**Kick-off: Cat6 tool-free keystone jack**

Network installers lose time wiring sockets with a punch-down tool, one wire after another. We need an unshielded Cat6 keystone jack: an RJ45 socket that ends a four-pair cable and is wired entirely by hand. It is a mid-priced product. Piece cost matters, but so does the installer's time. Plan for 1,000,000 a year.

**It must fit**
- RJ45 plugs to IEC 60603-7: eight contacts at 1.02 mm pitch, opening 11.9 x 6.8 mm, plug latch downward.
- Keystone holes of 14.8 x 19.3 mm in 1.5 mm sheet, entered from behind. The face is 14.5 x 16 mm and stands 8.3 mm ahead of the sheet.
- Cable of 5.5 to 8 mm over the jacket, with solid wires of 23 to 26 AWG and insulation of 0.8 to 1.1 mm.

**Targets**
- Closed size: at most 19 mm wide, because jacks stand side by side, 26 mm high and 42 mm long.
- All eight wires are connected in one action, with a hand force of 100 N at most.
- A wrongly wired jack can be opened and wired again.
- It holds against a 50 N pull on a latched plug, and 50 N on the cable. The installer may add a common 2.5 mm cable tie.
- It comes out of the panel without tools, with a finger force under 25 N.
- 750 plug matings.
- Near-end crosstalk loss of at least 54 dB at 100 MHz and 46 dB at 250 MHz.
- 1.5 A per contact, for powered devices.
- Indoor use from -10 to 60 °C. Plastics rated V-0.

**Our shop**
We make small moulded and stamped connectors. Our moulds do not reliably fill main walls under 1.0 mm, and our press tools cannot punch a slot narrower than 0.8 of the strip's thickness.

The designer's answer:

### What eight wires ask of a hand

An insulation displacement contact (IDC) is a slotted blade that cuts the insulation and grips the copper, so no wire needs stripping. I allow 25 N to push one wire home. Eight together need 200 N, twice what the hand may give, so the jack needs a lever.

The other loads are 50 N forward on the plug's latch, 50 N rearward on the cable, and the lift of eight contact springs.

### Choosing the layout

| Question | Option | Result |
|---|---|---|
| How to drive the wires | Press a cap straight on | 200 N; fails |
| | One hinged lid | Its two pins carry 100 N each: 100 / (2.4 x 0.9) = 46 MPa. Pushing 3.8 mm off centre, it also puts 5/6 of the force on one row |
| | **Two wings, squeezed together** | Four pins at about 50 N, 23 MPa; both rows driven evenly |
| Where the board lies | Flat, blades up and down | Two wire holders; a direct squeeze of 4 x 25 = 100 N leaves no margin |
| | **Across the axis, blades rearward** | One holder; the board takes 1.6 mm of length |
| How springs meet blades | Directly, without a board | A plug alone gives about 37 dB at 100 MHz; nothing makes up the missing 17 dB |
| | **Through a four-layer board** | Etched capacitors oppose the plug's coupling |
| Solder tails | One row at 1.02 mm | 0.85 mm holes leave 0.17 mm between them |
| | **Two rows, 1.15 mm apart** | 0.69 mm between neighbouring holes |

From front to rear the order is plug cavity with the springs above it, board, IDC block, wire manager and cable. The wings close over the last three.

### Turning a squeeze into 200 N

The wings hinge 15.6 mm behind the face and 8.4 mm above and below the axis. Inside each, two ribs slide down crowned shoulders on the wire manager and drive it forward through its last 2 mm.

When nearly shut, each wing pushes 100 N along a line 4.6 mm from its hinge. Friction of 0.3 acts 6.3 mm behind the hinge, and on the pins at their radius of 1.2 mm. The moment is 100 x 4.6 + 30 x 6.3 + 30 x 1.2 = 685 N·mm. That takes 57 N at the rear edges, 12 mm from the hinge, or 69 N in the middle of the grip ribs at 10 mm.

The reaction pushes the pins rearward. Their sockets are 1.0 mm deep there, and the pins reach 0.9 mm into them. The entry groove lies 0.5 mm ahead and is 0.6 mm deep, so a pin snaps in from the side that carries no load.

Two legs on the upper wing click 0.8 mm over noses on the lower one.

### Wires in the right slots

The manager holds each wire in 0.75 mm notches on both sides of its blade. Stuffers straddle the 0.38 mm blade with 0.16 mm on each face. The IDC slot is 0.32 mm wide, or 0.84 of its strip, so our tools can punch it.

A manager turned the wrong way meets a key post about 3 mm early, before a wire reaches a blade.

### Springs that a plug lifts

Each spring hangs from a hairpin near the face and slopes rearward at 23°, so the entering plug slides beneath it. I estimate 1.05 to 2.2 N over the plug's tolerances. At the hairpin, 2.2 N x 6 mm / (0.62 x 0.46² / 6) gives about 600 MPa, against a proof stress of 700 MPa.

Odd and even springs have different shapes. Their hairpins stand 1 mm apart along the axis, so neighbours part early, which reduces crosstalk. A carrier moulded round the tails passes their lift to the housing's roof.

### Holding plug and panel

The plug's latch catches behind two steps, each 1.12 x 0.85 mm, 2.4 mm behind the face.

A fixed ramp hooks under the panel hole. Above, a cantilever 9.6 mm wide and 1.1 mm thick carries two teeth that stand about 1.1 mm over the hole's edge. Side ribs bear on the back of the sheet, 1.7 mm behind the teeth.

### Pieces and processes at a million a year

| Piece | Per jack | Material | Process and what it asks |
|---|---|---|---|
| Housing | 1 | PC V0 | Injection moulded along the plug axis; four slides; the rear core forms the plug catches |
| Upper wing | 1 | PC V0 | Moulded, drawn from its back; one slide for the leg eyes |
| Lower wing | 1 | PC V0 | Moulded the same way; no slide |
| Wire manager | 1 | PC V0 | Two-half mould; notches and stuffers lie along the draw |
| IDC block | 1 | PC V0 | Two-half mould parted at the deck |
| Contact carrier | 1 | PBT-GF30 V0 | Moulded round the springs; stands soldering better than PC |
| Spring contacts | 4 odd, 4 even | Phosphor bronze | Progressive die; inside bends of twice the thickness; nickel and selective gold |
| IDC contacts | 8 | Phosphor bronze | Punched, blanked, deburred, tin plated |
| Board | 1 | FR4 | Four layers, 1.6 mm; plated holes |

Main walls are about 1.05 mm or more, and long faces have 0.5° of draft. The board comes from a board maker. The installer supplies the cable tie. There are no screws.

### Building it from behind

1. Mould the carrier round the eight springs, put the tails through the board and solder them on its bare back.
2. Press in the eight IDCs.
3. Slide this unit into the housing, with each spring tip in its comb slot.
4. Snap in the IDC block. It has 0.25 mm of room past its barbs for thick boards.
5. Set the wire manager on the block.
6. Slide the pins of each opened wing down their grooves, pull them back into the sockets and shut the wings.
7. Test continuity, wire map and insulation.

### Check against the brief

| Target | Verdict |
|---|---|
| 19 x 26 x 42 mm | Met: 16.9 x 23.0 x 36.5 mm, with latch and cable saddle |
| Plug opening and pitch | Met: 11.9 x 6.8 mm at the narrow end of the draft; 1.02 mm |
| Keystone hole and face | Met: body 14.7 mm wide at the sheet, and 19.4 mm high with the latch, which springs down 0.1 mm to fit; face 14.5 x 16 mm, 8.3 mm ahead |
| Cable and wires | Jacket met: 9 mm bore. Insulation to be tested: 1.1 mm enters the 1.2 mm slots, and the 0.75 mm notches grip 0.8 mm, but 1.1 mm must be squeezed by 0.35 mm to enter them. The joint over 23 to 26 AWG is to be tested |
| Eight wires at once, 100 N | To be tested. I estimate a peak of 75 N at mid-grip with friction of 0.3, and 94 N with 0.42, if the fingers follow the ribs. Pressing at the rear edges stays below 100 N. Each wing has only two rows of grip ribs, with their middle 10 mm behind the hinge. Two more rows in front would move it to 8.1 mm, where friction of 0.42 takes 94 x 10 / 8.1 = 116 N and misses. With only 6 N in reserve, a trial with installers must show where they press and how hard |
| Open and rewire | Partly met: only with the same or a thicker wire, and the second joint is to be tested. The buyer has yet to say whether that limit will do |
| 50 N on plug | Met by calculation: 26 MPa on the catches, about 28 MPa on the lower ends of the side ribs, which take nearly all of it; PC yields at about 60 MPa |
| 50 N on cable | To be tested: the pins see 12 MPa, but the tie's grip on the jacket and the panel latch's hold are unproved |
| Panel release under 25 N | Met by calculation: about 17 N at the latch's tip, from 3 x 2400 x 1.06 / 9.2³ = 9.8 N/mm and 1.75 mm of travel. Its root strains by about 3.4%, near the 4% that PC takes once, so repeated release is to be tested |
| 750 matings | To be tested |
| Crosstalk | Missed with limit plugs, otherwise to be tested. I estimate 56.0 dB at 100 MHz and 46.2 dB at 250 MHz with a nominal plug, but about 2 dB short at 250 MHz with limit plugs. The board needs a second stage of capacitors that opposes the first, worked out to win back those 2 dB with the weakest and the strongest plug; it may cost some return loss. This stage isn't in the model below yet, and must be before it is released |
| 1.5 A | To be tested for temperature rise; a spring of about 13 mΩ loses about 29 mW |
| -10 to 60 °C | To be tested |
| V-0 | Met if the grades bought are rated V-0 at these wall thicknesses |
| Main walls of 1.0 mm, punched slots | Met for the main walls, at about 1.05 mm; the IDC block's arms, skirts and towers thin to 0.95 to 1.0 mm at their ends, and their filling is to be tested. Slots met: 0.84 of the strip |
| Mid-priced, 1,000,000 a year | Not costed; piece prices, mould cavities and cycle times must be worked out before tooling is ordered |

Weak spots that stay open:
- The crosstalk capacitors must be tuned on a network analyser before the jack is sold as Cat6.
- A 23 AWG wire leaves a small set in the IDC's tines.
- The closing legs let go at 0.9 mm and take a set beyond about 1.1 mm, so they must be pried with care. They need a stop between the two, which isn't in the model yet.
- The manager's shoulders yield locally at their inside corners under the full load. Before release these corners need a radius or a thicker wall, sized to stay below yield.

design.py (build123d, millimetres) builds the pieces and their assembly, and ends with product, the parts list, where each made piece names the folder of its shop programs. Its other words: bodies: what moves as one, the first standing still; joins: how the copies of a body hold; joints: a tree, each at 0 in the pose drawn; after: joints that move first; holds_by: the pair that keeps a setting, or hand, or load; flexible: thin and springy; stops: copies that meet at the end of a range; followers: pushed along until they touch; order: each copy with the way it comes from, and how far; show: about six seconds of the product at work; stands: false if it is held, hung or bolted down; mounted: what a wall, door or bench holds; comes_out: pulls right out; pushed: stays until it is moved on; limbs: a latch, tab or flap that bends as part of its piece; yearly: how many are made in a year; spec: the ratings, loads, sizes and flows of such a product; turn: leaves its place by turning; tools: tool points with their payload.

FILE: design.py
"""Cat6 unshielded tool-free keystone jack. Y runs rearward from the face, Z up from its middle."""
from math import cos, radians, tan

from build123d import *

DRAFT, WALL, PLAY, CORNER = 0.5, 1.05, 0.1, 0.4
SLOPE = tan(radians(DRAFT))

# Housing: keystone, for a hole of 14.8 x 19.3 in a panel 1.5 thick
FACE_W, FACE_H, BODY_L, REAR_W = 14.5, 16.0, 17.6, 13.9
PANEL_FRONT, PANEL_BACK = 8.3, 10.0
LATCH_W, LATCH_T, LATCH_TIP, LATCH_TOP, LATCH_SAG, LATCH_R = 9.6, 1.1, 5.9, 11.4, 0.3, 2.2
POST_T, POST_R, POST_WEB = 1.7, 0.8, 9.4  # the latch's post is stiff and webbed to the ears, so that a pull doesn't tip the teeth out
TOOTH_W, TOOTH_TOP = 3.0, 12.3
LATCH_LEAD, TOOTH_KNEE = 10.55, (7.1, 11.8)  # the ramps begin at the tip, under the swing of the hole's edge, and flatten at a knee
RAMP_FOOT, RAMP_H = 5.4, 1.4  # fixed ramp under the nose
RIB_X, RIB_KNEE, RIB_BACK = 8.1, 5.7, [(11.8, FACE_H / 2), (16.2, 2.8)]
WINDOW_Y, WINDOW_L, WINDOW_H = 12.7, 1.5, 4.8
EAR_X, EAR_FOOT, EAR_KNEE, EAR_END, EAR_ROOT, EAR_TOP = 5.3, 10.6, 12.4, 18.7, 7.2, 10.3
PIVOT_Y, PIVOT_Z, PIVOT_D, PIVOT_GRIP = 15.6, 8.4, 2.6, 0.9
ENTRY_AHEAD, ENTRY_SNAP = 0.5, 0.3  # a pin comes down a groove ahead of its socket, and snaps back into it

# Plug opening: RJ45 jack to IEC 60603-7
JACK_W, JACK_H, JACK_FLOOR, JACK_DEPTH = 11.9, 6.8, -4.4, 8.5
KEY_W, KEY_FLOOR, TAB_W, CATCH_Y = 6.3, -6.1, 4.06, 2.4  # latch slots, and the depth of the catches
TAB_FLOOR = WALL - FACE_H / 2  # a full wall under the plug's latch
JACK_TOP = JACK_FLOOR + JACK_H
PITCH = 1.02
CONTACT_X = [(i - 3.5) * PITCH for i in range(8)]

# Rooms in the housing
FRONT_WALL, LIP_Y, COMB_BACK, COMB_SLOT, COMB_TOP, COMB_LEAD = 1.2, 1.8, JACK_DEPTH + WALL, 0.56, 1.8, 0.15
SPRING_ROOM_W, TAIL_ROOM_W, LOFT_W, LOFT_FLOOR, LOFT_TOP = 8.4, 9.4, 10.6, 3.5, 7.0
POCKET_W, POCKET_H = REAR_W - 2 * WALL, 14.2
CORING_X, CORING_W, CORING_TOP = 5.0, 1.5, -5.6

# Board, of four layers, with the crosstalk capacitors etched inside
BOARD_W, BOARD_H, BOARD_T, BOARD_R, BOARD_Y = 11.5, 13.9, 1.6, 0.5, 11.2
BOARD_BACK = BOARD_Y + BOARD_T
SPRING_HOLE, IDC_HOLE, TAIL_OUT = 0.85, 0.95, 0.8

# Spring contacts and their carrier. A plug's blade, 6.02 +-0.13 high, lifts them by 0.3 to 0.75 against 1.05 to 2.2 N
SPRING_T, SPRING_W, HAIRPIN_W, HAIRPIN_END, BEND_R = 0.46, 0.46, 0.62, 4.4, 0.92
SPRING_TIP, SPRING_ANGLE = (9.2, 0.75), 23  # 13 to 19 degrees with a plug in
# y of the hairpin, z of its top, y where it falls, z of the tail, degrees of preload: neighbours part early, against crosstalk
ODD_SPRING, EVEN_SPRING = (1.8, 6.4, 6.6, 4.15, 3.0), (2.8, 5.9, 4.9, 3.0, 1.3)
COMB_FLOOR = SPRING_TIP[1] - SPRING_T / 2 * cos(radians(SPRING_ANGLE))
SPRINGS_AT = list(zip(CONTACT_X, [ODD_SPRING, EVEN_SPRING] * 4))
SPRING_HOLES = [(x, form[3]) for x, form in SPRINGS_AT]
CARRIER_W, CARRIER_Y, CARRIER_Z, VENT = TAIL_ROOM_W - 2 * PLAY, COMB_BACK + PLAY / 2, (2.2, 6.98), 0.15

# Insulation displacement contacts (IDCs) to IEC 60352-4, for 23 to 26 AWG with insulation of 0.8 to 1.1
IDC_PITCH, IDC_ROW, IDC_T = 2.7, 5.7, 0.38
IDC_W, IDC_TIP_W, IDC_L, IDC_SLOT, IDC_SLOT_L, IDC_MOUTH, IDC_LEAD = 2.2, 1.8, 9.1, 0.32, 4.4, 1.2, 0.7
IDC_TAIL_W, IDC_TAIL_L, IDC_EYE_L = 0.97, 1.55, 1.2  # press-fit tail to IEC 60352-5, 0.09 tight across its corners
IDC_X = [(i - 1.5) * IDC_PITCH for i in range(4)]
IDC_HOLES = [(x, z) for z in (IDC_ROW, -IDC_ROW) for x in IDC_X]

# IDC block, from the back of the board
DECK_Y, BLOCK_L, TOWER_T, WIRE_SLOT, BLADE_SLOT, LEAD_IN = 4.8, 9.4, 2.6, 1.2, 0.5, 0.25
BLOCK_H = 2 * IDC_ROW + TOWER_T
ARM_H, BARB, BARB_ROOM = 4.4, 0.6, 0.25  # the room past the barbs lets them snap over the thickest board
BARB_Y = WINDOW_Y + WINDOW_L - BOARD_BACK - BARB_ROOM
KEY_X, KEY_H, ARROW_X, ARROW_R, ARROW_DEPTH = BOARD_W / 2 - WALL / 2, 3.0, 3.9, 0.7, 0.15

# Wire manager, from its front edge; the wings drive it through its last STROKE with 200 N, to SEAT_GAP short of the block
MANAGER_Y, MANAGER_W, MANAGER_H, MANAGER_T, STROKE, SEAT_GAP = 19.0, 13.8, 17.0, 1.5, 2.0, 0.2
MANAGER_DEPTH = BOARD_BACK + BLOCK_L + SEAT_GAP - MANAGER_Y
MANAGER_L = MANAGER_DEPTH + MANAGER_T
NOTCH_W, NOTCH_L, CABLE_HOLE, SADDLE_L, SADDLE_Z = 0.75, 1.5, 6.4, 2.5, 3.4
STUFFER_W, STUFFER_GAP = WIRE_SLOT - 2 * PLAY, 0.7
CAM_X, CAM_Y, CAM_Z, CAM_R, CAM_FOOT = 5.7, 2.9, 3.8, 10.0, 2.4  # a shoulder at each corner, and its crown

# Wings: outlines are (y, z) from the pivot and from the seam
WING_W, WING_H, SEAM, SIDE_T, BACK_T, BACK_START, BACK_END = 16.8, 10.5, 0.15, 1.3, 1.2, 3.7, 12.3
ROOF = WING_H - BACK_T
CHEEK, HEEL_Y, LEG_Y, LEG_LEAN, LEG_BEVEL = (-1.5, PIVOT_Z), 14.3, 15.3, 0.05, 0.55
RELIEF_TOP, LEG_ROOT, LEG_END = 1.6, 1.3, -6.1
UPPER_EDGE = [CHEEK, (-1.4, 5.7), (1.8, 3.3), (2.0, SEAM), (13.4, SEAM), (14.9, RELIEF_TOP), (LEG_Y, LEG_ROOT),
              (LEG_Y + LEG_LEAN, LEG_END + LEG_BEVEL), (LEG_Y + LEG_LEAN + LEG_BEVEL, LEG_END), (LEG_Y + WALL + LEG_LEAN, LEG_END)]
UPPER_BACK = [(LEG_Y + WALL - LEG_LEAN, 3.5), (13.1, WING_H), (-0.5, WING_H)]
LOWER_EDGE = [CHEEK, (-1.4, 7.4), (1.9, 3.6), (2.0, SEAM), (13.4, SEAM), (HEEL_Y, 1.5)]
LOWER_BACK = [(14.2, 9.2), (12.9, WING_H), (0.7, WING_H), (-1.4, 9.4)]
UPPER_ROOM = [(11.6, ROOF), (15.0, 1.7), (15.1, LEG_END)]
LOWER_ROOM = [(12.4, ROOF), (13.1, 8.7), (13.3, LEG_END)]
GRIP_L, GRIP_W, GRIP_H, GRIP_Y, GRIP_PITCH = 4.8, 0.6, 0.2, 10.0, (6.8, 1.9)  # alike on the lower wing; far back, for leverage
SPINE_W, SPINE_END = 5.8, 13.7
SPINE_ROOM = [(10.0, ROOF), (12.9, ROOF), (14.3, 5.6), (14.4, 0), (10.0, 0)]
PRESS_X, PRESS_Y, PRESS_FOOT = CAM_X + 1.5 * PLAY, MANAGER_Y + CAM_Y - PIVOT_Y - PLAY / 2, CAM_FOOT + 2 * PLAY
RIB_T, STOP_X, STOP_Y, STOP_STEP = 1.2, 4.7, 10.0, 1.2
UPPER_STOP = [(STOP_Y, -STOP_STEP), (11.0, -STOP_STEP), (12.2, 0), (13.3, 0), (14.5, 3.6), (12.1, ROOF)]
LOWER_STOP = [(y, -z) for y, z in UPPER_STOP[:4]] + [(13.4, SEAM), (13.4, ROOF)]
CABLE_D, COLLAR_W, COLLAR_END = 9.0, 10.6, 17.0
TIE_W, TIE_LIP = 2.8, 0.6  # seat for the installer's 2.5 mm cable tie
TIE_END = COLLAR_END + TIE_W + WALL
NOSE_X, NOSE_FOOT, NOSE_Z, NOSE_GRIP, EYE_W, EYE_H = 6.9, 2.2, 4.8, 0.8, 1.4, 1.7
AXIS_Z = WING_H + GRIP_H

# Travel in degrees: the upper wing opens until it meets the panel latch, the lower until it meets the housing
OPEN_UPPER, OPEN_LOWER, LATCH_PRESSED, LEGS_PRIED = 110, 142, 10, 9.8


def facing(y, way):
    """A plane across the jack at y that looks rearward (1) or forward (-1)."""
    return Plane((0, y, 0), x_dir=(-way, 0, 0), z_dir=(0, way, 0))


def drafted(width, z0, z1, y0, y1, xs=(0,), radius=0):
    """Bars along Y that have their size at y0 and narrow toward y1."""
    with BuildPart() as bars:
        with BuildSketch(facing(y0, 1 if y1 > y0 else -1)) as section:
            with Locations(*[(x, (z0 + z1) / 2) for x in xs]):
                Rectangle(width, z1 - z0)
            if radius:
                fillet(section.vertices(), radius)
        extrude(amount=abs(y1 - y0), taper=DRAFT)
    return bars.part


def prism(outline, x0, x1):
    """A side outline (y, z) drawn from x0 to x1."""
    with BuildPart() as body:
        with BuildSketch(Plane.YZ.offset(x0)):
            Polygon(*outline, align=None)
        extrude(amount=x1 - x0, dir=(1, 0, 0))
    return body.part


def pair(shape, about=Plane.YZ):
    """A feature and its mirror image."""
    return [shape, shape.mirror(about)]


def both_halves(upper):
    return upper + [(y, -z) for y, z in reversed(upper)]


def plug_cavity():
    widen = JACK_DEPTH * SLOPE
    return drafted(JACK_W + 2 * widen, JACK_FLOOR - widen, JACK_TOP + widen, 0, JACK_DEPTH)


def stop_rib():
    """Bears on the back of the panel, and frames the window for the IDC block's barb."""
    notch = [(WINDOW_Y + WINDOW_L, WINDOW_H / 2), (WINDOW_Y, WINDOW_H / 2)]
    with BuildPart() as rib:
        add(prism(both_halves([*notch, (PANEL_BACK, RIB_KNEE), (PANEL_BACK, FACE_H / 2), *RIB_BACK]), REAR_W / 2, RIB_X))
        fillet([e for e in rib.edges().filter_by(Axis.X) if abs(e.center().Z) > WINDOW_H / 2 + PLAY], CORNER)
        rim = rib.faces().sort_by(Axis.X)[-1].edges()
        fillet(rim.sort_by_distance((RIB_X, WINDOW_Y, 0))[3:], 0.2)
    return rib.part


def ear():
    """Carries one pivot of a wing."""
    with BuildPart() as lug:
        with BuildSketch(Plane.YZ.offset(EAR_X)) as side:
            Polygon((EAR_FOOT, EAR_ROOT), (EAR_END, EAR_ROOT), (EAR_END, EAR_TOP), (EAR_KNEE, EAR_TOP), (EAR_FOOT, FACE_H / 2), align=None)
            for y, radius in (EAR_KNEE, 3.0), (EAR_END, 0.5):
                fillet(side.vertices().sort_by_distance((y, EAR_TOP, 0))[0], radius)
        extrude(amount=REAR_W / 2 - EAR_X)
        fillet([e for e in lug.faces().sort_by(Axis.X)[-1].edges() if e.center().Z > FACE_H / 2 and e.center().Y < EAR_END - PLAY / 2], 0.35)
    return lug.part


def pivot_socket():
    """Has its full depth on the side that takes the load, and a shallower way in from above."""
    with BuildPart() as socket:
        with BuildSketch(Plane.YZ.offset(REAR_W / 2)):
            with Locations((PIVOT_Y, PIVOT_Z)):
                Circle(PIVOT_D / 2)
        extrude(amount=-PIVOT_GRIP - PLAY)
        with BuildSketch(Plane.YZ.offset(REAR_W / 2)):
            SlotCenterPoint((PIVOT_Y - ENTRY_AHEAD, EAR_TOP), (PIVOT_Y - ENTRY_AHEAD, PIVOT_Z), PIVOT_D)
            with Locations((PIVOT_Y - ENTRY_AHEAD / 2, PIVOT_Z)):
                Rectangle(ENTRY_AHEAD, PIVOT_D)
        extrude(amount=ENTRY_SNAP - PIVOT_GRIP)
    return socket.part


def panel_latch():
    """A cantilever from the rear, whose two teeth spring up in front of the panel."""
    root, post, roof = LATCH_TOP - LATCH_SAG, BODY_L - POST_T, FACE_H / 2
    lead = [(LATCH_TIP, LATCH_TOP - LATCH_T), (LATCH_TIP, LATCH_LEAD), TOOTH_KNEE]
    with BuildPart() as latch:
        with BuildSketch(Plane.YZ) as side:
            Polygon(lead[0], (post, root - LATCH_T), (post, roof + POST_R), (post - POST_R, roof), (BODY_L, roof), (BODY_L, root),
                    (LATCH_TIP, LATCH_TOP), align=None)
            for corner, radius in ((post, root - LATCH_T, 0), POST_R), ((BODY_L, root, 0), LATCH_R):
                fillet(side.vertices().sort_by_distance(corner)[0], radius)
            Polygon((LATCH_TIP, TOOTH_TOP), *lead[1:], align=None, mode=Mode.SUBTRACT)
        extrude(amount=LATCH_W / 2, both=True)
        tooth = [(PANEL_FRONT, root), (PANEL_FRONT, TOOTH_TOP), (PANEL_FRONT - 0.2, TOOTH_TOP), *lead[:0:-1]]
        add(pair(prism(tooth, LATCH_W / 2 - TOOTH_W, LATCH_W / 2)))
        add(prism([(post, roof), (BODY_L, roof), (BODY_L - CORNER, POST_WEB), (post, POST_WEB)], -EAR_X, EAR_X))
    return latch.part


def comb():
    """Teeth in the plug's stop wall keep the spring tips apart; their backs and tops are pointed."""
    with BuildPart() as tooth:
        with Locations((0, JACK_DEPTH, COMB_FLOOR)):
            Box(PITCH - COMB_SLOT, COMB_BACK - JACK_DEPTH, COMB_TOP - COMB_FLOOR, align=(Align.CENTER, Align.MIN, Align.MIN))
        ends = tooth.faces().sort_by(Axis.Y)[-1].edges() + tooth.faces().sort_by(Axis.Z)[-1].edges()
        chamfer([e for e in ends if abs(e.center().X) > PLAY], COMB_LEAD)
    return [Pos(x + PITCH / 2) * tooth.part for x in CONTACT_X[:-1]]


def make_housing():
    grow, widen, under = 2 * BODY_L * SLOPE, (BOARD_Y - CATCH_Y) * SLOPE, -FACE_H / 2
    with BuildPart() as housing:
        add(drafted(FACE_W + grow, under - grow / 2, grow / 2 - under, BODY_L, 0, radius=0.55))
        fillet(housing.faces().sort_by(Axis.Y)[0].edges(), 0.25)
        # the sides step in behind the stop ribs, under the wings' cheeks
        relief = [(y - CORNER, z) for y, z in [(EAR_END, EAR_TOP), (RIB_BACK[0][0], EAR_TOP), *RIB_BACK]]
        add(pair(prism(both_halves(relief), REAR_W / 2, RIB_X)), mode=Mode.SUBTRACT)
        add(pair(stop_rib()))
        add(pair(ear()) + pair(ear().mirror(Plane.XY)))
        add(panel_latch())
        ramp = [(RAMP_FOOT, under), (PANEL_FRONT - 0.5, under - RAMP_H), (PANEL_FRONT, under - RAMP_H), (PANEL_FRONT, under)]
        add(prism(ramp, -LATCH_W / 2, LATCH_W / 2))
        # plug opening; its steps are the two catches for the plug's latch
        add(plug_cavity(), mode=Mode.SUBTRACT)
        with BuildSketch(facing(0, 1)):
            for width, floor in (KEY_W, KEY_FLOOR), (TAB_W, TAB_FLOOR):
                Rectangle(width, -floor, align=(Align.CENTER, Align.MAX))
        extrude(amount=CATCH_Y, mode=Mode.SUBTRACT)
        chamfer(housing.faces().sort_by(Axis.Y)[0].inner_wires()[0].edges(), 0.2)
        add([drafted(POCKET_W, -POCKET_H / 2, POCKET_H / 2, BODY_L, BOARD_Y, radius=CORNER),  # for board and IDC block
             drafted(TAIL_ROOM_W, TAB_FLOOR - widen, LOFT_FLOOR + WALL, BOARD_Y, COMB_BACK),  # for the carrier, between the board's ledges
             drafted(LOFT_W, LOFT_FLOOR, LOFT_TOP, BOARD_Y, FRONT_WALL),  # for the hairpins
             drafted(SPRING_ROOM_W, JACK_TOP - PLAY, LOFT_FLOOR + WALL, BOARD_Y, LIP_Y),  # for the springs' arms
             drafted(KEY_W + 2 * widen, TAB_FLOOR - widen, COMB_FLOOR - WALL, BOARD_Y, CATCH_Y),  # for the plug's latch and nose
             drafted(CORING_W, TAB_FLOOR, CORING_TOP, BOARD_Y, FRONT_WALL, (-CORING_X, CORING_X), CORNER)], mode=Mode.SUBTRACT)
        with BuildSketch(facing(COMB_BACK, -1)):
            with Locations((0, COMB_FLOOR)):
                Rectangle(7 * PITCH + COMB_SLOT + 2 * COMB_LEAD, JACK_H / 2, align=(Align.CENTER, Align.MIN))
        extrude(amount=COMB_BACK - JACK_DEPTH, mode=Mode.SUBTRACT)
        add(comb())
        with Locations((0, WINDOW_Y + WINDOW_L / 2, 0)):
            Box(2 * RIB_X, WINDOW_L, WINDOW_H, mode=Mode.SUBTRACT)
        add(pair(pivot_socket()) + pair(pivot_socket().mirror(Plane.XY)), mode=Mode.SUBTRACT)
    return housing.part


def tapered(outline, width):
    """A side outline drawn to both sides, with draft: it has its width at the seam."""
    with BuildPart() as body:
        with BuildSketch(facing(-COLLAR_END, 1)):
            Trapezoid(width + 4 * WING_H * SLOPE, 4 * WING_H, 90 - DRAFT)
        extrude(amount=2 * COLLAR_END)
        add(prism(outline, -width, width), mode=Mode.INTERSECT)
    return body.part


def press_rib():
    """Its front slides down a shoulder of the wire manager: 200 N on the wires takes a pinch of 57 N at the wings' rear edges, with friction."""
    with BuildPart() as rib:
        with BuildSketch(Plane.XY.offset(ROOF)):
            with Locations((PRESS_X, PRESS_Y)):
                Rectangle((WING_W - SIDE_T) / 2 - PRESS_X, RIB_T, align=Align.MIN)
        extrude(amount=PRESS_FOOT - ROOF, taper=DRAFT)
    return rib.part


def seam_rib(foot):
    """Stops on the other wing's rib; the step in their feet keeps the shut wings from rocking."""
    with BuildPart() as rib:
        with BuildSketch(Plane.XY.offset(ROOF)):
            with Locations((STOP_X, STOP_Y)):
                Rectangle(RIB_T, COLLAR_END, align=Align.MIN)
        extrude(amount=LEG_END - ROOF, taper=DRAFT)
        add(prism([(STOP_Y, ROOF), *foot], 0, WING_W), mode=Mode.INTERSECT)
    return rib.part


def wing(edge, back, room, stop):
    """What both wings have: a channel with grip ribs, pivot pins, press ribs and seam ribs."""
    inside, pin_end = WING_W - 2 * SIDE_T, REAR_W / 2 - PIVOT_GRIP
    with BuildPart() as hollow:
        add(tapered([(0, LEG_END), (0, ROOF), *room], inside))
        fillet([e for e in hollow.edges() if e.center().Y > PLAY and e.center().Z > LEG_END + PLAY and abs(e.center().X) > WALL], CORNER)
        mouth = [(-BACK_START, LEG_END), (-BACK_START, WING_H), (BACK_START + 0.3, WING_H), (BACK_START, WING_H - 0.3), (BACK_START, LEG_END)]
        add(tapered(mouth, inside))
    with BuildPart() as pin:
        with BuildSketch(Plane.YZ.offset(pin_end)):
            with Locations((0, PIVOT_Z)):
                Circle(PIVOT_D / 2 - PLAY)
        extrude(amount=PIVOT_GRIP + WALL / 2)
        split(bisect_by=Plane((pin_end, -PIVOT_D / 4, 0), z_dir=(1, 0.8, 0)))  # lead-in, on the side that takes no load
    with BuildPart() as grip:
        with BuildSketch(Plane.XY.offset(WING_H - GRIP_H)):
            SlotOverall(GRIP_L, GRIP_W)
        extrude(amount=2 * GRIP_H)
        fillet(grip.faces().sort_by(Axis.Z)[-1].edges(), GRIP_H)
    with BuildPart() as body:
        add(tapered(edge + back, WING_W))
        fillet([e for e in body.edges().filter_by(Axis.X) if e.center().Z > PIVOT_Z + PLAY], 1.0)
        rims = [e for e in body.edges() if abs(e.center().X) > WALL]
        fillet([e for e in rims if e.center().Z > PIVOT_Z or e.center().Y > edge[-1][0] - PLAY and e.length > 2], 0.35)
        add(hollow.part, mode=Mode.SUBTRACT)
        add(pair(pin.part))
        with Locations((0, GRIP_Y, 0)), GridLocations(*GRIP_PITCH, 2, 2):
            add(grip.part)
        add(pair(press_rib()) + pair(seam_rib(stop)))
    return body.part


def collar(start):
    """Half of the flange round the cable, flatted to pass between the legs."""
    with BuildPart() as flange:
        with BuildSketch(facing(start, 1)):
            Circle(CABLE_D / 2 + WALL)
            with Locations((0, SEAM)):
                Rectangle(COLLAR_W, CABLE_D, align=(Align.CENTER, Align.MIN), mode=Mode.INTERSECT)
        extrude(amount=COLLAR_END - start)
    return flange.part


def saddle(start, length, thickness=WALL, taper=0):
    """A trough for the cable's jacket."""
    with BuildPart() as trough:
        with BuildSketch(facing(start, 1)):
            Circle(CABLE_D / 2 + thickness)
            Circle(CABLE_D / 2, mode=Mode.SUBTRACT)
            with Locations((0, SADDLE_Z)):
                Rectangle(2 * CABLE_D, CABLE_D, align=(Align.CENTER, Align.MIN), mode=Mode.INTERSECT)
        extrude(amount=length, taper=taper)
    return trough.part


def cable_bore():
    with BuildPart() as bore:
        with BuildSketch(facing(TIE_END, -1)):
            Circle(CABLE_D / 2)
        extrude(amount=TIE_END - BACK_END)
    return bore.part

def catch_eyes():
    with BuildPart() as eyes:
        with BuildSketch(facing(LEG_Y + WALL / 2, 1)):
            with Locations(*[(x, -NOSE_Z - PLAY) for x in (-NOSE_X, NOSE_X)]):
                RectangleRounded(EYE_W, EYE_H, 2 * PLAY, align=(Align.CENTER, Align.MIN))
        extrude(amount=WALL, both=True)
    return eyes.part

def make_upper_wing():
    knee = UPPER_BACK[0]
    with BuildPart() as spine:
        add(prism([(BACK_END, WING_H), (SPINE_END, WING_H), knee, (LEG_Y, knee[1])], -SPINE_W / 2, SPINE_W / 2))
        fillet(spine.edges().sort_by_distance((0, SPINE_END, WING_H))[0], 1.2)
        fillet([e for e in spine.edges() if abs(e.center().X) > WALL and e.center().Z > ROOF], CORNER)
    with BuildPart() as upper:
        add(wing(UPPER_EDGE, UPPER_BACK, UPPER_ROOM, UPPER_STOP))
        # the sloping rear wall is sunk between the side walls and a spine
        recess = [(BACK_END, WING_H), (LEG_Y + WALL, UPPER_ROOM[1][1]), (LEG_Y + WALL, WING_H)]
        add(pair(prism(recess, SPINE_W / 2 - CORNER, WING_W / 2 - SIDE_T)), mode=Mode.SUBTRACT)
        add(spine.part)
        add(prism(SPINE_ROOM, WALL - SPINE_W / 2, SPINE_W / 2 - WALL), mode=Mode.SUBTRACT)
        add(collar(UPPER_ROOM[1][0]))
        add(cable_bore(), mode=Mode.SUBTRACT)
        with Locations((0, HEEL_Y - WALL / 2, RELIEF_TOP)):  # two legs straddle the lower collar; their eyes take its noses
            Box(COLLAR_W + 2 * PLAY, COLLAR_END, RELIEF_TOP - LEG_END, align=(Align.CENTER, Align.MIN, Align.MAX), mode=Mode.SUBTRACT)
        add(catch_eyes(), mode=Mode.SUBTRACT)
    return upper.part


def make_lower_wing():
    root, tip = HEEL_Y - 2 * PLAY, LEG_Y + LEG_LEAN + NOSE_GRIP
    with BuildPart() as lower:
        add(wing(LOWER_EDGE, LOWER_BACK, LOWER_ROOM, LOWER_STOP))
        add(collar(LOWER_ROOM[-1][0]))
        add([saddle(COLLAR_END, TIE_W), saddle(COLLAR_END + TIE_W, WALL, WALL + TIE_LIP)])  # strain relief
        add(cable_bore(), mode=Mode.SUBTRACT)
        nose = [(root, NOSE_FOOT), (tip, NOSE_Z - 0.5), (tip, NOSE_Z), (root, NOSE_Z)]
        add(pair(prism(nose, NOSE_X - WALL / 2, NOSE_X + WALL / 2)))
    return lower.part


def spring_corners(nose, top, fall, tail):
    """A spring contact's middle line (y, z), from its solder tail round the hairpin to its tip."""
    arm = SPRING_TIP[1] + (SPRING_TIP[0] - nose) * tan(radians(SPRING_ANGLE))
    return [(BOARD_BACK + TAIL_OUT, tail), (fall + top - tail, tail), (fall, top), (nose, top), (nose, arm), SPRING_TIP]


def spring(form):
    """Wider round the hairpin, where it bends most: 600 MPa under the highest plug."""
    corners = spring_corners(*form[:4])
    with BuildPart() as contact:
        with BuildLine(Plane.YZ):
            FilletPolyline(*corners, radius=BEND_R + SPRING_T / 2)
        with BuildSketch(facing(corners[0][0], -1)):
            with Locations((0, corners[0][1])):
                Rectangle(HAIRPIN_W, SPRING_T)
        sweep()
        with BuildSketch(facing(HAIRPIN_END, 1)):
            Rectangle(PITCH, FACE_H)
            Rectangle(SPRING_W, FACE_H, mode=Mode.SUBTRACT)
        extrude(amount=BODY_L, mode=Mode.SUBTRACT)
    return contact.part


def make_odd_spring_contact():
    return spring(ODD_SPRING)


def make_even_spring_contact():
    return spring(EVEN_SPRING)


def make_contact_carrier():
    """Moulded round the springs' tails. It bears on the housing's roof, so that the solder joints carry no contact force."""
    parting = ODD_SPRING[3]
    with BuildPart() as carrier:
        for z in CARRIER_Z:
            with BuildSketch(Plane.XY.offset(parting)):
                with Locations((0, BOARD_Y)):  # two feet stand it off the board, and vent the solder joints
                    Rectangle(CARRIER_W, BOARD_Y - CARRIER_Y, align=(Align.CENTER, Align.MAX))
                    Rectangle(SPRING_ROOM_W, 2 * VENT, mode=Mode.SUBTRACT)
            extrude(amount=z - parting, taper=DRAFT)
        with BuildSketch(facing(BOARD_Y, -1)):
            with Locations(*SPRING_HOLES):
                Rectangle(SPRING_W, SPRING_T)
        extrude(amount=CARRIER_Y - BOARD_Y, both=True, mode=Mode.SUBTRACT)
    return carrier.part


def make_board():
    with BuildPart() as board:
        with BuildSketch():
            RectangleRounded(BOARD_W, BOARD_H, BOARD_R)
            with Locations(*SPRING_HOLES):
                Circle(SPRING_HOLE / 2, mode=Mode.SUBTRACT)
            with Locations(*IDC_HOLES):
                Circle(IDC_HOLE / 2, mode=Mode.SUBTRACT)
        extrude(amount=BOARD_T)
    return board.part


def idc_corners():
    """An IDC's outline as x, y and corner radius; its shoulders stand on the board at y = 0."""
    half = [(IDC_TAIL_W / 4, -IDC_TAIL_L, 0.15), (IDC_TAIL_W / 2, -IDC_EYE_L, 0.4), (IDC_TAIL_W / 2, 0, 0.05), (IDC_W / 2, 0, 0.2),
            (IDC_W / 2, DECK_Y + WALL, 2), (IDC_TIP_W / 2, IDC_L, 0.15)]
    return half + [(-x, y, r) for x, y, r in reversed(half)]


def make_idc_contact():
    with BuildPart() as idc:
        with BuildSketch() as blade:
            Polygon(*[(x, y) for x, y, _ in idc_corners()], align=None)
            for x, y, radius in idc_corners():
                fillet(blade.vertices().sort_by_distance((x, y, 0))[0], radius)
            with Locations((0, IDC_L)):  # the V cuts the insulation, the long tines spring against the copper; the V's coined edges are square
                SlotOverall(2 * IDC_SLOT_L, IDC_SLOT, rotation=90, mode=Mode.SUBTRACT)
                Polygon((-IDC_MOUTH / 2, 0), (-IDC_SLOT / 2, -IDC_LEAD), (IDC_SLOT / 2, -IDC_LEAD), (IDC_MOUTH / 2, 0), align=None, mode=Mode.SUBTRACT)
            with Locations((0, -IDC_EYE_L / 2)):  # the eye lets the tail spring
                SlotOverall(IDC_EYE_L, IDC_SLOT, rotation=90, mode=Mode.SUBTRACT)
        extrude(amount=IDC_T / 2, both=True)
    return idc.part


def arrow(y):
    """A sunk arrow on a face that looks rearward: those of block and manager point the same way."""
    with BuildPart() as mark:
        with BuildSketch(facing(y, -1)):
            with Locations((ARROW_X, 0)):
                RegularPolygon(ARROW_R, 3)
        extrude(amount=ARROW_DEPTH)
    return mark.part


def make_idc_block():
    foot, side = DECK_Y + WALL, BOARD_W / 2
    widen = (BLOCK_L - foot) * SLOPE
    groove = BLADE_SLOT / 2 + widen
    with BuildPart() as towers:  # they part the wires, back the blades and guide the wire manager
        add(drafted(BOARD_W, IDC_ROW - TOWER_T / 2, BLOCK_H / 2, foot, BLOCK_L, radius=CORNER))
        add(drafted(WIRE_SLOT, 0, BLOCK_H, BLOCK_L, foot, IDC_X), mode=Mode.SUBTRACT)
        chamfer([e for e in towers.edges().group_by(Axis.Y)[-1].filter_by(Axis.Z) if abs(e.center().X) < side - CORNER], LEAD_IN)
        add(drafted(IDC_W + PLAY + 2 * widen, IDC_ROW - groove, IDC_ROW + groove, BLOCK_L, foot, IDC_X), mode=Mode.SUBTRACT)
    with BuildPart() as skirt:  # keeps the board on its ledges
        add(drafted(BOARD_W, IDC_ROW + BLADE_SLOT / 2, BLOCK_H / 2, DECK_Y + LEAD_IN, 0, radius=CORNER))
        chamfer(skirt.faces().sort_by(Axis.Y)[0].edges(), LEAD_IN)
    with BuildPart() as block:
        with BuildSketch(facing(DECK_Y, 1)):
            RectangleRounded(BOARD_W, BLOCK_H, CORNER)
            with Locations(*IDC_HOLES):
                Rectangle(IDC_W + PLAY, BLADE_SLOT, mode=Mode.SUBTRACT)
        extrude(amount=WALL)
        chamfer([e for slot in block.faces().sort_by(Axis.Y)[0].inner_wires() for e in slot.edges().filter_by(Axis.X)], LEAD_IN)
        add(pair(towers.part, Plane.XY) + pair(skirt.part, Plane.XY))
        with BuildSketch():  # snap arms, barbed for the housing's windows
            Polygon((side - WALL, DECK_Y), (side - WALL + PLAY, 0), (side, 0), (side + BARB, BARB_Y - 0.2), (side + BARB, BARB_Y),
                    (side + PLAY / 2, BARB_Y), (side, DECK_Y), align=None)
            mirror(about=Plane.YZ)
        extrude(amount=ARM_H / 2, both=True)
        add(drafted(WALL, -KEY_H / 2, KEY_H / 2, foot, BLOCK_L, [-KEY_X]))  # key post: stops a manager that is the wrong way round
        add(arrow(foot), mode=Mode.SUBTRACT)
    return block.part


def shoulder_relief():
    """Cuts the wire manager's side back behind one crowned shoulder, where a wing's press rib works."""
    with BuildPart() as relief:
        with BuildSketch(Plane.YZ.offset(CAM_X)):
            with Locations((0, CAM_FOOT)):
                Rectangle(2 * MANAGER_L, MANAGER_H / 2, align=Align.MIN)
            with Locations((CAM_Y - CAM_R, CAM_Z)):
                Circle(CAM_R, mode=Mode.SUBTRACT)
            with Locations((CAM_Y, CAM_Z)):
                Rectangle(CAM_R, CAM_R, align=Align.MAX, mode=Mode.SUBTRACT)
        extrude(amount=2 * WALL)
    return relief.part


def make_wire_manager():
    room, inner = BLOCK_H / 2 + 2 * PLAY, IDC_ROW - TOWER_T / 2 - PLAY
    with BuildPart() as manager:
        add(drafted(MANAGER_W, -MANAGER_H / 2, MANAGER_H / 2, 0, MANAGER_L, radius=CORNER))
        fillet(manager.faces().sort_by(Axis.Y)[-1].edges(), LEAD_IN)
        add(drafted(BOARD_W + 2 * PLAY, -room, room, 0, MANAGER_DEPTH, radius=CORNER), mode=Mode.SUBTRACT)
        add(pair(drafted(MANAGER_W - WALL, CABLE_HOLE / 2, inner, MANAGER_DEPTH, 0), Plane.XY))  # inner brackets
        for z0, z1 in (inner - CORNER, IDC_ROW - STUFFER_GAP / 2), (IDC_ROW + STUFFER_GAP / 2, room + CORNER):  # stuffers push each wire beside its blade
            add(pair(drafted(STUFFER_W, z0, z1, MANAGER_DEPTH, NOTCH_L, IDC_X), Plane.XY))
        add(drafted(2 * WALL - PLAY, -WALL / 2, WALL / 2, MANAGER_DEPTH, 0, [-KEY_X - WALL / 2]))  # key rib, opposite the block's post
        add(pair(shoulder_relief()) + pair(shoulder_relief().mirror(Plane.XY)), mode=Mode.SUBTRACT)
        with BuildSketch():  # notches in the inner and outer brackets grip each wire on both sides of its IDC
            with Locations(*[(x, 0) for x in IDC_X]):
                SlotOverall(2 * NOTCH_L, NOTCH_W, rotation=90)
                Rectangle(STUFFER_W, STUFFER_W, rotation=45)
        extrude(amount=MANAGER_H, both=True, mode=Mode.SUBTRACT)
        with BuildSketch(facing(MANAGER_DEPTH, 1)):  # cable hole, with a bar that parts the pairs
            Circle(CABLE_HOLE / 2 - PLAY)
            Rectangle(CABLE_HOLE, WALL, mode=Mode.SUBTRACT)
        extrude(amount=MANAGER_T, mode=Mode.SUBTRACT)
        add(saddle(MANAGER_L, SADDLE_L, taper=DRAFT).mirror(Plane.XY))
        rib = drafted(2 * STOP_X - WALL, room - WALL, room, MANAGER_L, MANAGER_L + WALL)  # stiffens the outer bracket
        add(pair(rib, Plane.XY))
        add(arrow(MANAGER_L), mode=Mode.SUBTRACT)
    return manager.part


if __name__ == "__main__":
    odd, even, idc = make_odd_spring_contact(), make_even_spring_contact(), make_idc_contact()
    assembly = Compound(children=[
        Location((0, 0, AXIS_Z)) * make_housing(),  # Housing-1
        Location((0, 0, AXIS_Z)) * make_contact_carrier(),  # Contact carrier-1
        *[Location((x, 0, AXIS_Z)) * odd for x in CONTACT_X[0::2]],  # Odd spring contact
        *[Location((x, 0, AXIS_Z)) * even for x in CONTACT_X[1::2]],  # Even spring contact
        Location((0, BOARD_BACK, AXIS_Z), (90, 0, 0)) * make_board(),  # Board-1
        *[Location((x, BOARD_BACK, AXIS_Z + z)) * idc for x, z in IDC_HOLES],  # IDC contact
        Location((0, BOARD_BACK, AXIS_Z)) * make_idc_block(),  # IDC block-1
        Location((0, MANAGER_Y, AXIS_Z)) * make_wire_manager(),  # Wire manager-1
        Location((0, PIVOT_Y, AXIS_Z), (0, 180, 0)) * make_lower_wing(),  # Lower wing-1
        Location((0, PIVOT_Y, AXIS_Z)) * make_upper_wing(),  # Upper wing-1
    ])

SPRINGS = [f"{kind} spring contact-{i}" for kind in ("Odd", "Even") for i in range(1, 5)]
IDCS = [f"IDC contact-{i}" for i in range(1, 9)]
LATCH_ROOT = BODY_L - POST_T - POST_R
product = {
    "name": "Cat6 unshielded tool-free keystone jack",
    "yearly": 1000000,
    "pieces": {
        "Housing": {"folder": "housing", "material": "PC V0", "finish": "white plastic"},
        "Upper wing": {"folder": "upper_wing", "material": "PC V0", "finish": "black plastic"},
        "Lower wing": {"folder": "lower_wing", "material": "PC V0", "finish": "black plastic"},
        "Wire manager": {"folder": "wire_manager", "material": "PC V0", "finish": "grey plastic"},
        "IDC block": {"folder": "idc_block", "material": "PC V0", "finish": "white plastic"},
        "Contact carrier": {"folder": "contact_carrier", "material": "PBT-GF30 V0", "finish": "black plastic"},
        # the contacts are CuSn8 in spring temper, with a proof stress of 700 MPa
        "Odd spring contact": {"folder": "odd_spring_contact", "material": "phosphor bronze", "finish": "gold", "flexible": True},
        "Even spring contact": {"folder": "even_spring_contact", "material": "phosphor bronze", "finish": "gold", "flexible": True},
        "IDC contact": {"folder": "idc_contact", "material": "phosphor bronze", "finish": "tin"},
        "Board": {"folder": "board", "material": "FR4", "finish": "green"},
    },
    "bodies": {"jack": ["Housing-1"], "upper wing": ["Upper wing-1"], "lower wing": ["Lower wing-1"], "manager": ["Wire manager-1"]},
    # the wings' pins snap into their sockets, and turn there
    "joins": [*[[contact, "Board-1", "solder"] for contact in SPRINGS], *[["Contact carrier-1", contact, "overmould"] for contact in SPRINGS],
              *[[contact, "Board-1", "press"] for contact in IDCS],
              *[[piece, "Housing-1", "snap"] for piece in ("IDC block-1", "Lower wing-1", "Upper wing-1")]],
    "joints": [
        {"name": "upper", "type": "hinge", "on": "jack", "moves": "upper wing", "at": [0, PIVOT_Y, AXIS_Z + PIVOT_Z], "axis": [1, 0, 0],
         "range": [0, OPEN_UPPER], "after": {"catch": LEGS_PRIED}, "holds_by": ["catch", "Lower wing-1"]},
        {"name": "lower", "type": "hinge", "on": "jack", "moves": "lower wing", "at": [0, PIVOT_Y, AXIS_Z - PIVOT_Z], "axis": [-1, 0, 0],
         "range": [0, OPEN_LOWER], "after": {"catch": LEGS_PRIED, "upper": 90}, "holds_by": ["Lower wing-1", "catch"]},
        {"name": "manager", "type": "slide", "on": "jack", "moves": "manager", "at": [0, MANAGER_Y, AXIS_Z], "axis": [0, 1, 0],
         "range": [-SEAT_GAP, 10], "after": {"catch": LEGS_PRIED, "upper": 90, "lower": 90}, "comes_out": True},
    ],
    "limbs": [
        {"name": "latch", "of": "Housing-1", "box": [[-LATCH_W / 2 - PLAY, 0, POST_WEB], [LATCH_W / 2 + PLAY, LATCH_ROOT, TOOTH_TOP + PLAY]],
         "at": [0, LATCH_ROOT, AXIS_Z + LATCH_TOP - LATCH_SAG - LATCH_T / 2], "axis": [1, 0, 0], "range": [0, LATCH_PRESSED]},
        {"name": "catch", "of": "Upper wing-1", "box": [[-WING_W, LEG_Y - PLAY, LEG_END - PLAY], [WING_W, COLLAR_END, LEG_ROOT]],
         "at": [0, PIVOT_Y + LEG_Y + WALL / 2, AXIS_Z + LEG_ROOT], "axis": [1, 0, 0], "range": [0, LEGS_PRIED]},
    ],
    "stops": [{"joint": "upper", "at": 0, "between": ["Upper wing-1", "Lower wing-1"]},
              {"joint": "lower", "at": 0, "between": ["Lower wing-1", "Wire manager-1"]},  # meets it there; its hard stop is the shut upper wing
              {"joint": "manager", "at": -SEAT_GAP, "between": ["Wire manager-1", "IDC block-1"]}],
    "followers": [{"joint": "manager", "between": ["Wire manager-1", "Upper wing-1"], "pushed": True}],  # both wings push it
    "order": [
        {"put": ["Housing-1"]},
        {"group": "contact unit", "steps": [  # the springs are soldered in one pass on the bare back of the board, before the IDCs are pressed in
            {"put": SPRINGS},
            {"put": ["Contact carrier-1"], "from": [0, 1, 0], "travel": 5},
            {"put": ["Board-1"], "from": [0, 1, 0], "travel": 5},
            {"put": IDCS, "from": [0, 1, 0], "travel": 5}]},
        {"put": ["@contact unit"], "from": [0, 1, 0], "travel": 20},
        {"put": ["IDC block-1"], "from": [0, 1, 0], "travel": 12},
        {"put": ["Wire manager-1"], "from": [0, 1, 0], "travel": 6},
        *[{"put": [copy], "turn": {"at": [0, PIVOT_Y, AXIS_Z + up * PIVOT_Z], "axis": [up, 0, 0], "angle": 90},  # fitted open, then shut
           "path": [[0, -ENTRY_AHEAD, 0], [0, 0, 8 * up]]} for copy, up in (("Lower wing-1", -1), ("Upper wing-1", 1))],
    ],
    "show": [
        {"move": {"catch": LEGS_PRIED}, "seconds": 0.3},
        {"move": {"upper": 90}, "seconds": 0.8},
        {"move": {"lower": 90, "catch": 0}, "seconds": 0.8},
        {"move": {"manager": 10}, "seconds": 0.7},
        {"move": {"manager": STROKE}, "seconds": 0.7},
        {"move": {"lower": 0, "upper": 0, "catch": LEGS_PRIED}, "seconds": 1.6},
        {"move": {"catch": 0}, "seconds": 0.2},
        {"move": {"latch": LATCH_PRESSED}, "seconds": 0.5},
        {"move": {"latch": 0}, "seconds": 0.4},
    ],
    "stands": False,
    "mounted": ["Housing-1"],
    "spec": {
        "mates": [["Housing-1", "RJ45 jack"], ["Housing-1", "keystone jack"]],
        "swap": {"pull": [0, 1, 0], "grip": "Upper wing-1", "release": "latch", "tools": False},  # it first tilts off the fixed ramp
        # a pull on the plug, a squeeze on the wings, a pull on the tied cable
        "loads": [{"on": "Housing-1", "newtons": 50, "way": [0, -1, 0], "at": [(KEY_W + TAB_W) / 4, CATCH_Y, AXIS_Z + KEY_FLOOR]},
                  {"on": "Upper wing-1", "newtons": 100, "way": [0, 0, -1], "at": [0, PIVOT_Y + GRIP_Y, AXIS_Z + WING_H]},
                  {"on": "Lower wing-1", "newtons": 50, "way": [0, 1, 0], "at": [0, PIVOT_Y + TIE_END - WALL, AXIS_Z - CABLE_D / 2 - WALL]}],
        "amps": {"Odd spring contact-1": 1.5, "Even spring contact-1": 1.5, "IDC contact-1": 1.5},
        "grams": 7,
    },
}
